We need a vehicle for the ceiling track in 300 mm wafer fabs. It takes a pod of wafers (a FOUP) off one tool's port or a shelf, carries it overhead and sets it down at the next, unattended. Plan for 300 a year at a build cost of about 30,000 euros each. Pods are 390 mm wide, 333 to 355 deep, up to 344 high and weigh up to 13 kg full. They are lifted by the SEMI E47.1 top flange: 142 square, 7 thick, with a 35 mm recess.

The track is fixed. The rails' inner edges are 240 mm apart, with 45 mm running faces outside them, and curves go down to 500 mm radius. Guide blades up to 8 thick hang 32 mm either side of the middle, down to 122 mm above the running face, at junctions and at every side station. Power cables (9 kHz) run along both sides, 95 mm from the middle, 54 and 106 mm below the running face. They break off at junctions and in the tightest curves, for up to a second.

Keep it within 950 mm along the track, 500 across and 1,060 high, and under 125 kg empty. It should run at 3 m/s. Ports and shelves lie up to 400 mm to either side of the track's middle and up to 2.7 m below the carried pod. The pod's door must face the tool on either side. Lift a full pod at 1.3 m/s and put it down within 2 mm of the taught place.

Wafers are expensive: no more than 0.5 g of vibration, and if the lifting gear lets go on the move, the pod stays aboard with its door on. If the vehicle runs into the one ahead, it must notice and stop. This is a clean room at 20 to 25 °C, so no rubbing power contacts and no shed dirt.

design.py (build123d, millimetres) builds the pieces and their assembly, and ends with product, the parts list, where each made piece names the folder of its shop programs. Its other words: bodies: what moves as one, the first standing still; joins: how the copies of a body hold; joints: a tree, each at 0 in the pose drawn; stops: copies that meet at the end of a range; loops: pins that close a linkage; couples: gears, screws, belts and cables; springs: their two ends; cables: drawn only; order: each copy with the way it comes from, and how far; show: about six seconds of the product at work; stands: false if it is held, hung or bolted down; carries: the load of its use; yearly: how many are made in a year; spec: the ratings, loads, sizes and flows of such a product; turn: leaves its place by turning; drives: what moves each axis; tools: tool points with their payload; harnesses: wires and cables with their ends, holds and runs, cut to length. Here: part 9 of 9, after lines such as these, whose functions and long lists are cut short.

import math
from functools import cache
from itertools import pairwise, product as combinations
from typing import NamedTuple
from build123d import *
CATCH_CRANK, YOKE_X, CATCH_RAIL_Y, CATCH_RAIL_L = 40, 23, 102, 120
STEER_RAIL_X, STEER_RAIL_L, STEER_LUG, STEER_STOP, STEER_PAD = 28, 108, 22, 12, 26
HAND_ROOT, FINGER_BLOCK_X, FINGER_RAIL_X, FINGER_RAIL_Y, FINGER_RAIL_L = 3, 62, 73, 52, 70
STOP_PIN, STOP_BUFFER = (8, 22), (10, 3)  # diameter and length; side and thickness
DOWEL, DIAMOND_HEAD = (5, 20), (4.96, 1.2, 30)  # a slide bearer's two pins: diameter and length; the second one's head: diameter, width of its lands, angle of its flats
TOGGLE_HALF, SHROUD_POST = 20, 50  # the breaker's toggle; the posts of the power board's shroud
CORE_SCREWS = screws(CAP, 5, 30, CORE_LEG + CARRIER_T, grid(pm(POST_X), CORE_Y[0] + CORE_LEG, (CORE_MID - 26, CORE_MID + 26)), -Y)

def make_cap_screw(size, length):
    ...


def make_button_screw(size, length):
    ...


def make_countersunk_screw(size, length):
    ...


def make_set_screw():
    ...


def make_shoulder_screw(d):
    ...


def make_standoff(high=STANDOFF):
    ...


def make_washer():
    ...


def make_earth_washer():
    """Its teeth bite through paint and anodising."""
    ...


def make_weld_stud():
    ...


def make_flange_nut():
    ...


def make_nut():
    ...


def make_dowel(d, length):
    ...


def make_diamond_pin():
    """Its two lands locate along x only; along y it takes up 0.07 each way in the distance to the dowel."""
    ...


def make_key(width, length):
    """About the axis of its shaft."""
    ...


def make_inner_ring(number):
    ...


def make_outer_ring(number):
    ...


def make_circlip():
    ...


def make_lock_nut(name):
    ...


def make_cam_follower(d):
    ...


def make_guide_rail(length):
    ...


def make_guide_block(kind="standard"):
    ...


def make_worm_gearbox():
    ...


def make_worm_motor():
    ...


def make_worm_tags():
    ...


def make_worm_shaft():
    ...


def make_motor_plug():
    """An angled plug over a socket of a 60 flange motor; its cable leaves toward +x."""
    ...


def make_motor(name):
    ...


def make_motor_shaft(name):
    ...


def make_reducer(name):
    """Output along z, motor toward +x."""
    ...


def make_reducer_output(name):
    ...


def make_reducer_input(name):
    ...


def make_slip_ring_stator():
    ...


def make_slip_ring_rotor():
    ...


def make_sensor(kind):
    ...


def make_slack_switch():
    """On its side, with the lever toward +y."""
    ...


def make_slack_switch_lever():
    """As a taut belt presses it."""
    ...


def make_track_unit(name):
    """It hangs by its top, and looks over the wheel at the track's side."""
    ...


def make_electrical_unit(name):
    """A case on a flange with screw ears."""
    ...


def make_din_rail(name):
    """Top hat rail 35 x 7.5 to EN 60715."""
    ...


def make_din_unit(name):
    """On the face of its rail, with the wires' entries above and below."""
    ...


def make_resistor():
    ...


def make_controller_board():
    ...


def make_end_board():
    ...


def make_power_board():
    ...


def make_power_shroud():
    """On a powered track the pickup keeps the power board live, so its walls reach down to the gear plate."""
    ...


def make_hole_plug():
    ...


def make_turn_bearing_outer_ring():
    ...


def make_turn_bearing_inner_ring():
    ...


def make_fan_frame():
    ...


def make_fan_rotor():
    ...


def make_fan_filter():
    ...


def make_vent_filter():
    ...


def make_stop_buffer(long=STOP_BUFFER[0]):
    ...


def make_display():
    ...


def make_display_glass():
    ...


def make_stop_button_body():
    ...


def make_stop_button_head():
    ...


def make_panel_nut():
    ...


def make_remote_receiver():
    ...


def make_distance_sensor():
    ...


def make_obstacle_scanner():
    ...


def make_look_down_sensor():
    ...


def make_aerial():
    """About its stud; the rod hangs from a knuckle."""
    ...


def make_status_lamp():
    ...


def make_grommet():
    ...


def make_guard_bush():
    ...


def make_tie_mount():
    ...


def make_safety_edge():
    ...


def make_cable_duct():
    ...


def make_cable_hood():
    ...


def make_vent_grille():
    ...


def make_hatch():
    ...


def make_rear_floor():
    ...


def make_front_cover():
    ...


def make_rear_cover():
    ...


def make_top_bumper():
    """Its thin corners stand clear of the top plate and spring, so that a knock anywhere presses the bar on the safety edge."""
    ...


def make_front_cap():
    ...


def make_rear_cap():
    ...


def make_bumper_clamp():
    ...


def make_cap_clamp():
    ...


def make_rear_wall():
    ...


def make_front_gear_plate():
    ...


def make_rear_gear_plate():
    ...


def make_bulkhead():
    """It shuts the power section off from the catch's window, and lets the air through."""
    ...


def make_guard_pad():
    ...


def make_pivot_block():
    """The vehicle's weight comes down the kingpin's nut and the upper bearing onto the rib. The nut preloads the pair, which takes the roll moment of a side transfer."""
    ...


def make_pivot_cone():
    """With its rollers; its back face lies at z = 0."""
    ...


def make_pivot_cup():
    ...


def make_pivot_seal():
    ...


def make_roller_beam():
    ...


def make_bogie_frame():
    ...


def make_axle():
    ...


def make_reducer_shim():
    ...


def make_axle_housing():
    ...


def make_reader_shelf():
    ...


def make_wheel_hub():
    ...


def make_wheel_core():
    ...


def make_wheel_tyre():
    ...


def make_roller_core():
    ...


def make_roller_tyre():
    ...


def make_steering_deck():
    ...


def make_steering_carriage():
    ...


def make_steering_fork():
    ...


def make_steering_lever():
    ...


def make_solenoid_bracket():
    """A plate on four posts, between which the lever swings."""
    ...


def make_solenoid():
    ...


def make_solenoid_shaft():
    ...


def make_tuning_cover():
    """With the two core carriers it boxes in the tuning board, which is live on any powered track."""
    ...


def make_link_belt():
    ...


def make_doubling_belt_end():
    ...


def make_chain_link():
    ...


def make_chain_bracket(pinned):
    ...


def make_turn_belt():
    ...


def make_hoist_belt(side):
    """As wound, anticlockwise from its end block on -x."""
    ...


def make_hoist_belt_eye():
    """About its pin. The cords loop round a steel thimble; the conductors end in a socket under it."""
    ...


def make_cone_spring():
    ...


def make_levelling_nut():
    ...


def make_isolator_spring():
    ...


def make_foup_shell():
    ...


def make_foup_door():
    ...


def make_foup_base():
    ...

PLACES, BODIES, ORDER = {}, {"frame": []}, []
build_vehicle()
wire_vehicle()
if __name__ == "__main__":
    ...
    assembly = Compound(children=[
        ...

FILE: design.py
        *[place * make_front_gear_plate() for place in PLACES["Front gear plate"]],  # Front gear plate
        *[place * make_controller_board() for place in PLACES["Controller board"]],  # Controller board
        *[place * make_power_board() for place in PLACES["Power board"]],  # Power board
        *[place * make_rear_floor() for place in PLACES["Rear floor"]],  # Rear floor
        *[place * make_rear_wall() for place in PLACES["Rear wall"]],  # Rear wall
        *[place * make_guard_pad() for place in PLACES["Guard pad"]],  # Guard pad
        *[place * make_rear_gear_plate() for place in PLACES["Rear gear plate"]],  # Rear gear plate
        *[place * make_bulkhead() for place in PLACES["Bulkhead"]],  # Bulkhead
        *[place * make_hatch() for place in PLACES["Hatch"]],  # Hatch
        *[place * make_pivot_block() for place in PLACES["Pivot block"]],  # Pivot block
        *[place * make_roller_beam() for place in PLACES["Roller beam"]],  # Roller beam
        *[place * make_bogie_frame() for place in PLACES["Bogie frame"]],  # Bogie frame
        *[place * make_axle() for place in PLACES["Axle"]],  # Axle
        *[place * make_reducer_shim() for place in PLACES["Reducer shim"]],  # Reducer shim
        *[place * make_axle_housing() for place in PLACES["Axle housing"]],  # Axle housing
        *[place * make_reader_shelf() for place in PLACES["Reader shelf"]],  # Reader shelf
        *[place * make_wheel_hub() for place in PLACES["Wheel hub"]],  # Wheel hub
        *[place * make_wheel_core() for place in PLACES["Wheel core"]],  # Wheel core
        *[place * make_wheel_tyre() for place in PLACES["Wheel tyre"]],  # Wheel tyre
        *[place * make_roller_core() for place in PLACES["Roller core"]],  # Roller core
        *[place * make_roller_tyre() for place in PLACES["Roller tyre"]],  # Roller tyre
        *[place * make_steering_deck() for place in PLACES["Steering deck"]],  # Steering deck
        *[place * make_steering_carriage() for place in PLACES["Steering carriage"]],  # Steering carriage
        *[place * make_steering_fork() for place in PLACES["Steering fork"]],  # Steering fork
        *[place * make_solenoid_bracket() for place in PLACES["Solenoid bracket"]],  # Solenoid bracket
        *[place * make_steering_lever() for place in PLACES["Steering lever"]],  # Steering lever
        *[place * make_front_cover() for place in PLACES["Front cover"]],  # Front cover
        *[place * make_top_bumper() for place in PLACES["Top bumper"]],  # Top bumper
        *[place * make_bumper_clamp() for place in PLACES["Bumper clamp"]],  # Bumper clamp
        *[place * make_front_cap() for place in PLACES["Front cap"]],  # Front cap
        *[place * make_cap_clamp() for place in PLACES["Cap clamp"]],  # Cap clamp
        *[place * make_rear_cover() for place in PLACES["Rear cover"]],  # Rear cover
        *[place * make_rear_cap() for place in PLACES["Rear cap"]],  # Rear cap
        *[place * make_cable_duct() for place in PLACES["Cable duct"]],  # Cable duct
        *[place * make_vent_grille() for place in PLACES["Vent grille"]],  # Vent grille
        *[place * make_cable_hood() for place in PLACES["Cable hood"]],  # Cable hood
        *[place * make_end_board() for place in PLACES["End board"]],  # End board
        *[place * make_tuning_cover() for place in PLACES["Tuning cover"]],  # Tuning cover
        *[place * make_power_shroud() for place in PLACES["Power shroud"]],  # Power shroud
        *[place * make_grommet() for place in PLACES["Grommet"]],  # Grommet
        *[place * make_din_rail("Terminal rail") for place in PLACES["Terminal rail"]],  # Terminal rail
        *[place * make_din_rail("Fuse rail") for place in PLACES["Fuse rail"]],  # Fuse rail
        *[place * make_din_unit("Fuse group") for place in PLACES["Fuse group"]],  # Fuse group
        *[place * make_din_rail("Switchgear rail") for place in PLACES["Switchgear rail"]],  # Switchgear rail
        *[place * make_din_unit("Terminal group") for place in PLACES["Terminal group"]],  # Terminal group
        *[place * make_earth_washer() for place in PLACES["Earth washer"]],  # Earth washer
        *[place * make_guard_bush() for place in PLACES["Guard bush"]],  # Guard bush
        *[place * make_dowel(4, 14) for place in PLACES["Guard pin"]],  # Guard pin
        *[place * make_dowel(*STOP_PIN) for place in PLACES["Stop pin"]],  # Stop pin
        *[place * make_dowel(*DOWEL) for place in PLACES["Dowel"]],  # Dowel
        *[place * make_diamond_pin() for place in PLACES["Diamond pin"]],  # Diamond pin
        *[place * make_cam_follower(16) for place in PLACES["Cam follower 16"]],  # Cam follower 16
        *[place * make_cam_follower(12) for place in PLACES["Cam follower 12"]],  # Cam follower 12
        *[place * make_sensor("Face sensor") for place in PLACES["Face sensor"]],  # Face sensor
        *[place * make_sensor("Load sensor") for place in PLACES["Load sensor"]],  # Load sensor
        *[place * make_sensor("End sensor") for place in PLACES["End sensor"]],  # End sensor
        *[place * make_slack_switch() for place in PLACES["Slack switch"]],  # Slack switch
        *[place * make_slack_switch_lever() for place in PLACES["Slack switch lever"]],  # Slack switch lever
        *[place * make_inner_ring(6200) for place in PLACES["Inner ring 6200"]],  # Inner ring 6200
        *[place * make_outer_ring(6200) for place in PLACES["Outer ring 6200"]],  # Outer ring 6200
        *[place * make_circlip() for place in PLACES["Circlip"]],  # Circlip
        *[place * make_shoulder_screw(10) for place in PLACES["Shoulder screw 10"]],  # Shoulder screw 10
        *[place * make_inner_ring(6002) for place in PLACES["Inner ring 6002"]],  # Inner ring 6002
        *[place * make_outer_ring(6002) for place in PLACES["Outer ring 6002"]],  # Outer ring 6002
        *[place * make_inner_ring(6201) for place in PLACES["Inner ring 6201"]],  # Inner ring 6201
        *[place * make_outer_ring(6201) for place in PLACES["Outer ring 6201"]],  # Outer ring 6201
        *[place * make_key(5, 16) for place in PLACES["Key 5x16"]],  # Key 5x16
        *[place * make_key(5, 25) for place in PLACES["Key 5x25"]],  # Key 5x25
        *[place * make_link_belt() for place in PLACES["Link belt"]],  # Link belt
        *[place * make_stop_buffer() for place in PLACES["Slide buffer"]],  # Slide buffer
        *[place * make_stop_buffer(STEER_PAD) for place in PLACES["Steering buffer"]],  # Steering buffer
        *[place * make_reducer("Slide") for place in PLACES["Slide reducer"]],  # Slide reducer
        *[place * make_reducer_output("Slide") for place in PLACES["Slide reducer output"]],  # Slide reducer output
        *[place * make_reducer_input("Slide") for place in PLACES["Slide reducer input"]],  # Slide reducer input
        *[place * make_motor("Slide") for place in PLACES["Slide motor"]],  # Slide motor
        *[place * make_motor_shaft("Slide") for place in PLACES["Slide motor shaft"]],  # Slide motor shaft
        *[place * make_turn_bearing_outer_ring() for place in PLACES["Turn bearing outer ring"]],  # Turn bearing outer ring
        *[place * make_turn_bearing_inner_ring() for place in PLACES["Turn bearing inner ring"]],  # Turn bearing inner ring
        *[place * make_reducer("Turn") for place in PLACES["Turn reducer"]],  # Turn reducer
        *[place * make_reducer_output("Turn") for place in PLACES["Turn reducer output"]],  # Turn reducer output
        *[place * make_reducer_input("Turn") for place in PLACES["Turn reducer input"]],  # Turn reducer input
        *[place * make_motor("Turn") for place in PLACES["Turn motor"]],  # Turn motor
        *[place * make_motor_shaft("Turn") for place in PLACES["Turn motor shaft"]],  # Turn motor shaft
        *[place * make_turn_belt() for place in PLACES["Turn belt"]],  # Turn belt
        *[place * make_chain_bracket(True) for place in PLACES["Chain anchor"]],  # Chain anchor
        *[place * make_chain_link() for place in PLACES["Chain link"]],  # Chain link
        *[place * make_slip_ring_rotor() for place in PLACES["Slip ring rotor"]],  # Slip ring rotor
        *[place * make_slip_ring_stator() for place in PLACES["Slip ring stator"]],  # Slip ring stator
        *[place * make_chain_bracket(False) for place in PLACES["Chain bracket"]],  # Chain bracket
        *[place * make_nut() for place in PLACES["Nut"]],  # Nut
        *[place * make_weld_stud() for place in PLACES["Earth stud"]],  # Earth stud
        *[place * make_flange_nut() for place in PLACES["Earth nut"]],  # Earth nut
        *[place * make_standoff() for place in PLACES["Standoff"]],  # Standoff
        *[place * make_standoff(SHROUD_POST) for place in PLACES["Shroud post"]],  # Shroud post
        *[place * make_reducer("Hoist") for place in PLACES["Hoist reducer"]],  # Hoist reducer
        *[place * make_reducer_output("Hoist") for place in PLACES["Hoist reducer output"]],  # Hoist reducer output
        *[place * make_reducer_input("Hoist") for place in PLACES["Hoist reducer input"]],  # Hoist reducer input
        *[place * make_motor("Hoist") for place in PLACES["Hoist motor"]],  # Hoist motor
        *[place * make_motor_shaft("Hoist") for place in PLACES["Hoist motor shaft"]],  # Hoist motor shaft
        *[place * make_dowel(4, 20) for place in PLACES["Stator pin"]],  # Stator pin
        *[place * make_hoist_belt(1) for place in PLACES["Hoist belt"]],  # Hoist belt
        *[place * make_hoist_belt(-1) for place in PLACES["Short hoist belt"]],  # Short hoist belt
        *[place * make_hoist_belt_eye() for place in PLACES["Hoist belt eye"]],  # Hoist belt eye
        *[place * make_doubling_belt_end() for place in PLACES["Doubling belt end"]],  # Doubling belt end
        *[place * make_inner_ring(688) for place in PLACES["Inner ring 688"]],  # Inner ring 688
        *[place * make_outer_ring(688) for place in PLACES["Outer ring 688"]],  # Outer ring 688
        *[place * make_guide_rail(FINGER_RAIL_L) for place in PLACES["Finger rail"]],  # Finger rail
        *[place * make_guide_block() for place in PLACES["Finger block"]],  # Finger block
        *[place * make_worm_gearbox() for place in PLACES["Worm gearbox"]],  # Worm gearbox
        *[place * make_worm_motor() for place in PLACES["Worm motor"]],  # Worm motor
        *[place * make_worm_tags() for place in PLACES["Worm tags"]],  # Worm tags
        *[place * make_worm_shaft() for place in PLACES["Worm shaft"]],  # Worm shaft
        *[place * make_set_screw() for place in PLACES["Set screw"]],  # Set screw
        *[place * make_shoulder_screw(4) for place in PLACES["Shoulder screw 4"]],  # Shoulder screw 4
        *[place * make_shoulder_screw(5) for place in PLACES["Shoulder screw 5"]],  # Shoulder screw 5
        *[place * make_shoulder_screw(6) for place in PLACES["Shoulder screw 6"]],  # Shoulder screw 6
        *[place * make_levelling_nut() for place in PLACES["Levelling nut"]],  # Levelling nut
        *[place * make_isolator_spring() for place in PLACES["Isolator spring"]],  # Isolator spring
        *[place * make_washer() for place in PLACES["Washer"]],  # Washer
        *[place * make_cone_spring() for place in PLACES["Cone spring"]],  # Cone spring
        *[place * make_shoulder_screw(8) for place in PLACES["Shoulder screw 8"]],  # Shoulder screw 8
        *[place * make_foup_shell() for place in PLACES["FOUP shell"]],  # FOUP shell
        *[place * make_foup_door() for place in PLACES["FOUP door"]],  # FOUP door
        *[place * make_foup_base() for place in PLACES["FOUP base"]],  # FOUP base
        *[place * make_guide_rail(CATCH_RAIL_L) for place in PLACES["Catch rail"]],  # Catch rail
        *[place * make_guide_block() for place in PLACES["Catch block"]],  # Catch block
        *[place * make_cam_follower(10) for place in PLACES["Cam follower 10"]],  # Cam follower 10
        *[place * make_look_down_sensor() for place in PLACES["Look-down sensor"]],  # Look-down sensor
        *[place * make_display() for place in PLACES["Display"]],  # Display
        *[place * make_display_glass() for place in PLACES["Display glass"]],  # Display glass
        *[place * make_stop_button_body() for place in PLACES["Stop button body"]],  # Stop button body
        *[place * make_stop_button_head() for place in PLACES["Stop button head"]],  # Stop button head
        *[place * make_remote_receiver() for place in PLACES["Remote receiver"]],  # Remote receiver
        *[place * make_distance_sensor() for place in PLACES["Distance sensor"]],  # Distance sensor
        *[place * make_obstacle_scanner() for place in PLACES["Obstacle scanner"]],  # Obstacle scanner
        *[place * make_panel_nut() for place in PLACES["Panel nut"]],  # Panel nut
        *[place * make_electrical_unit("Supercapacitor unit") for place in PLACES["Supercapacitor unit"]],  # Supercapacitor unit
        *[place * make_electrical_unit("Radio") for place in PLACES["Radio"]],  # Radio
        *[place * make_electrical_unit("Servo drive 400 W") for place in PLACES["Servo drive 400 W"]],  # Servo drive 400 W
        *[place * make_electrical_unit("Servo drive 200 W") for place in PLACES["Servo drive 200 W"]],  # Servo drive 200 W
        *[place * make_electrical_unit("Servo drive 100 W") for place in PLACES["Servo drive 100 W"]],  # Servo drive 100 W
        *[place * make_din_unit("Bus contactor") for place in PLACES["Bus contactor"]],  # Bus contactor
        *[place * make_din_unit("Discharge switch") for place in PLACES["Discharge switch"]],  # Discharge switch
        *[place * make_din_unit("Charge lamp") for place in PLACES["Charge lamp"]],  # Charge lamp
        *[place * make_resistor() for place in PLACES["Inrush resistor"]],  # Inrush resistor
        *[place * make_resistor() for place in PLACES["Discharge resistor"]],  # Discharge resistor
        *[place * make_hole_plug() for place in PLACES["Hole plug"]],  # Hole plug
        *[place * make_din_unit("Bus breaker") for place in PLACES["Bus breaker"]],  # Bus breaker
        *[place * make_electrical_unit("Converter") for place in PLACES["Converter"]],  # Converter
        *[place * make_electrical_unit("Safety relay") for place in PLACES["Safety relay"]],  # Safety relay
        *[place * make_electrical_unit("Precharge unit") for place in PLACES["Precharge unit"]],  # Precharge unit
        *[place * make_fan_frame() for place in PLACES["Fan frame"]],  # Fan frame
        *[place * make_fan_rotor() for place in PLACES["Fan rotor"]],  # Fan rotor
        *[place * make_vent_filter() for place in PLACES["Vent filter"]],  # Vent filter
        *[place * make_fan_filter() for place in PLACES["Fan filter"]],  # Fan filter
        *[place * make_track_unit("Bar code reader") for place in PLACES["Bar code reader"]],  # Bar code reader
        *[place * make_track_unit("Port link") for place in PLACES["Port link"]],  # Port link
        *[place * make_inner_ring(6004) for place in PLACES["Inner ring 6004"]],  # Inner ring 6004
        *[place * make_outer_ring(6004) for place in PLACES["Outer ring 6004"]],  # Outer ring 6004
        *[place * make_pivot_cone() for place in PLACES["Inner ring 32906"]],  # Inner ring 32906
        *[place * make_pivot_cup() for place in PLACES["Outer ring 32906"]],  # Outer ring 32906
        *[place * make_pivot_seal() for place in PLACES["Pivot seal"]],  # Pivot seal
        *[place * make_tie_mount() for place in PLACES["Tie mount"]],  # Tie mount
        *[place * make_lock_nut("Lock nut") for place in PLACES["Lock nut"]],  # Lock nut
        *[place * make_lock_nut("Wheel nut") for place in PLACES["Wheel nut"]],  # Wheel nut
        *[place * make_reducer("Travel") for place in PLACES["Travel reducer"]],  # Travel reducer
        *[place * make_reducer_output("Travel") for place in PLACES["Travel reducer output"]],  # Travel reducer output
        *[place * make_reducer_input("Travel") for place in PLACES["Travel reducer input"]],  # Travel reducer input
        *[place * make_motor("Front travel") for place in PLACES["Front travel motor"]],  # Front travel motor
        *[place * make_motor_shaft("Front travel") for place in PLACES["Front travel motor shaft"]],  # Front travel motor shaft
        *[place * make_motor_plug() for place in PLACES["Motor plug"]],  # Motor plug
        *[place * make_key(8, 32) for place in PLACES["Key 8x32"]],  # Key 8x32
        *[place * make_key(6, 14) for place in PLACES["Key 6x14"]],  # Key 6x14
        *[place * make_guide_rail(STEER_RAIL_L) for place in PLACES["Steering rail"]],  # Steering rail
        *[place * make_guide_block("long") for place in PLACES["Steering block"]],  # Steering block
        *[place * make_solenoid() for place in PLACES["Solenoid"]],  # Solenoid
        *[place * make_solenoid_shaft() for place in PLACES["Solenoid shaft"]],  # Solenoid shaft
        *[place * make_safety_edge() for place in PLACES["Safety edge"]],  # Safety edge
        *[place * make_aerial() for place in PLACES["Aerial"]],  # Aerial
        *[place * make_motor("Rear travel") for place in PLACES["Rear travel motor"]],  # Rear travel motor
        *[place * make_motor_shaft("Rear travel") for place in PLACES["Rear travel motor shaft"]],  # Rear travel motor shaft
        *[place * make_status_lamp() for place in PLACES["Status lamp"]],  # Status lamp
        *[place * make_button_screw(3, 6) for place in PLACES["Button screw M3x6"]],  # Button screw M3x6
        *[place * make_button_screw(3, 8) for place in PLACES["Button screw M3x8"]],  # Button screw M3x8
        *[place * make_button_screw(3, 10) for place in PLACES["Button screw M3x10"]],  # Button screw M3x10
        *[place * make_button_screw(3, 12) for place in PLACES["Button screw M3x12"]],  # Button screw M3x12
        *[place * make_button_screw(4, 8) for place in PLACES["Button screw M4x8"]],  # Button screw M4x8
        *[place * make_button_screw(4, 8) for place in PLACES["Button screw M4x8 black"]],  # Button screw M4x8 black
        *[place * make_button_screw(4, 10) for place in PLACES["Button screw M4x10"]],  # Button screw M4x10
        *[place * make_button_screw(4, 16) for place in PLACES["Button screw M4x16"]],  # Button screw M4x16
        *[place * make_button_screw(5, 12) for place in PLACES["Button screw M5x12"]],  # Button screw M5x12
        *[place * make_button_screw(5, 20) for place in PLACES["Button screw M5x20"]],  # Button screw M5x20
        *[place * make_cap_screw(3, 6) for place in PLACES["Cap screw M3x6"]],  # Cap screw M3x6
        *[place * make_cap_screw(3, 8) for place in PLACES["Cap screw M3x8"]],  # Cap screw M3x8
        *[place * make_cap_screw(3, 10) for place in PLACES["Cap screw M3x10"]],  # Cap screw M3x10
        *[place * make_cap_screw(3, 14) for place in PLACES["Cap screw M3x14"]],  # Cap screw M3x14
        *[place * make_cap_screw(4, 6) for place in PLACES["Cap screw M4x6"]],  # Cap screw M4x6
        *[place * make_cap_screw(4, 8) for place in PLACES["Cap screw M4x8"]],  # Cap screw M4x8
        *[place * make_cap_screw(4, 10) for place in PLACES["Cap screw M4x10"]],  # Cap screw M4x10
        *[place * make_cap_screw(4, 12) for place in PLACES["Cap screw M4x12"]],  # Cap screw M4x12
        *[place * make_cap_screw(4, 25) for place in PLACES["Cap screw M4x25"]],  # Cap screw M4x25
        *[place * make_cap_screw(4, 30) for place in PLACES["Cap screw M4x30"]],  # Cap screw M4x30
        *[place * make_cap_screw(4, 35) for place in PLACES["Cap screw M4x35"]],  # Cap screw M4x35
        *[place * make_cap_screw(5, 16) for place in PLACES["Cap screw M5x16"]],  # Cap screw M5x16
        *[place * make_cap_screw(5, 16) for place in PLACES["Cap screw M5x16 black"]],  # Cap screw M5x16 black
        *[place * make_cap_screw(5, 20) for place in PLACES["Cap screw M5x20"]],  # Cap screw M5x20
        *[place * make_cap_screw(5, 25) for place in PLACES["Cap screw M5x25"]],  # Cap screw M5x25
        *[place * make_cap_screw(5, CORE_SCREWS.length) for place in PLACES["Core screw"]],  # Core screw
        *[place * make_cap_screw(5, 35) for place in PLACES["Cap screw M5x35"]],  # Cap screw M5x35
        *[place * make_cap_screw(5, 45) for place in PLACES["Cap screw M5x45"]],  # Cap screw M5x45
        *[place * make_cap_screw(6, 8) for place in PLACES["Cap screw M6x8"]],  # Cap screw M6x8
        *[place * make_cap_screw(6, 16) for place in PLACES["Cap screw M6x16"]],  # Cap screw M6x16
        *[place * make_cap_screw(6, 20) for place in PLACES["Cap screw M6x20"]],  # Cap screw M6x20
        *[place * make_countersunk_screw(3, 8) for place in PLACES["Countersunk screw M3x8"]],  # Countersunk screw M3x8
        *[place * make_countersunk_screw(3, 16) for place in PLACES["Countersunk screw M3x16"]],  # Countersunk screw M3x16
        *[place * make_countersunk_screw(3, 10) for place in PLACES["Countersunk screw M3x10"]],  # Countersunk screw M3x10
        *[place * make_countersunk_screw(4, 12) for place in PLACES["Countersunk screw M4x12"]],  # Countersunk screw M4x12
        *[place * make_countersunk_screw(5, 16) for place in PLACES["Countersunk screw M5x16"]],  # Countersunk screw M5x16
    ])
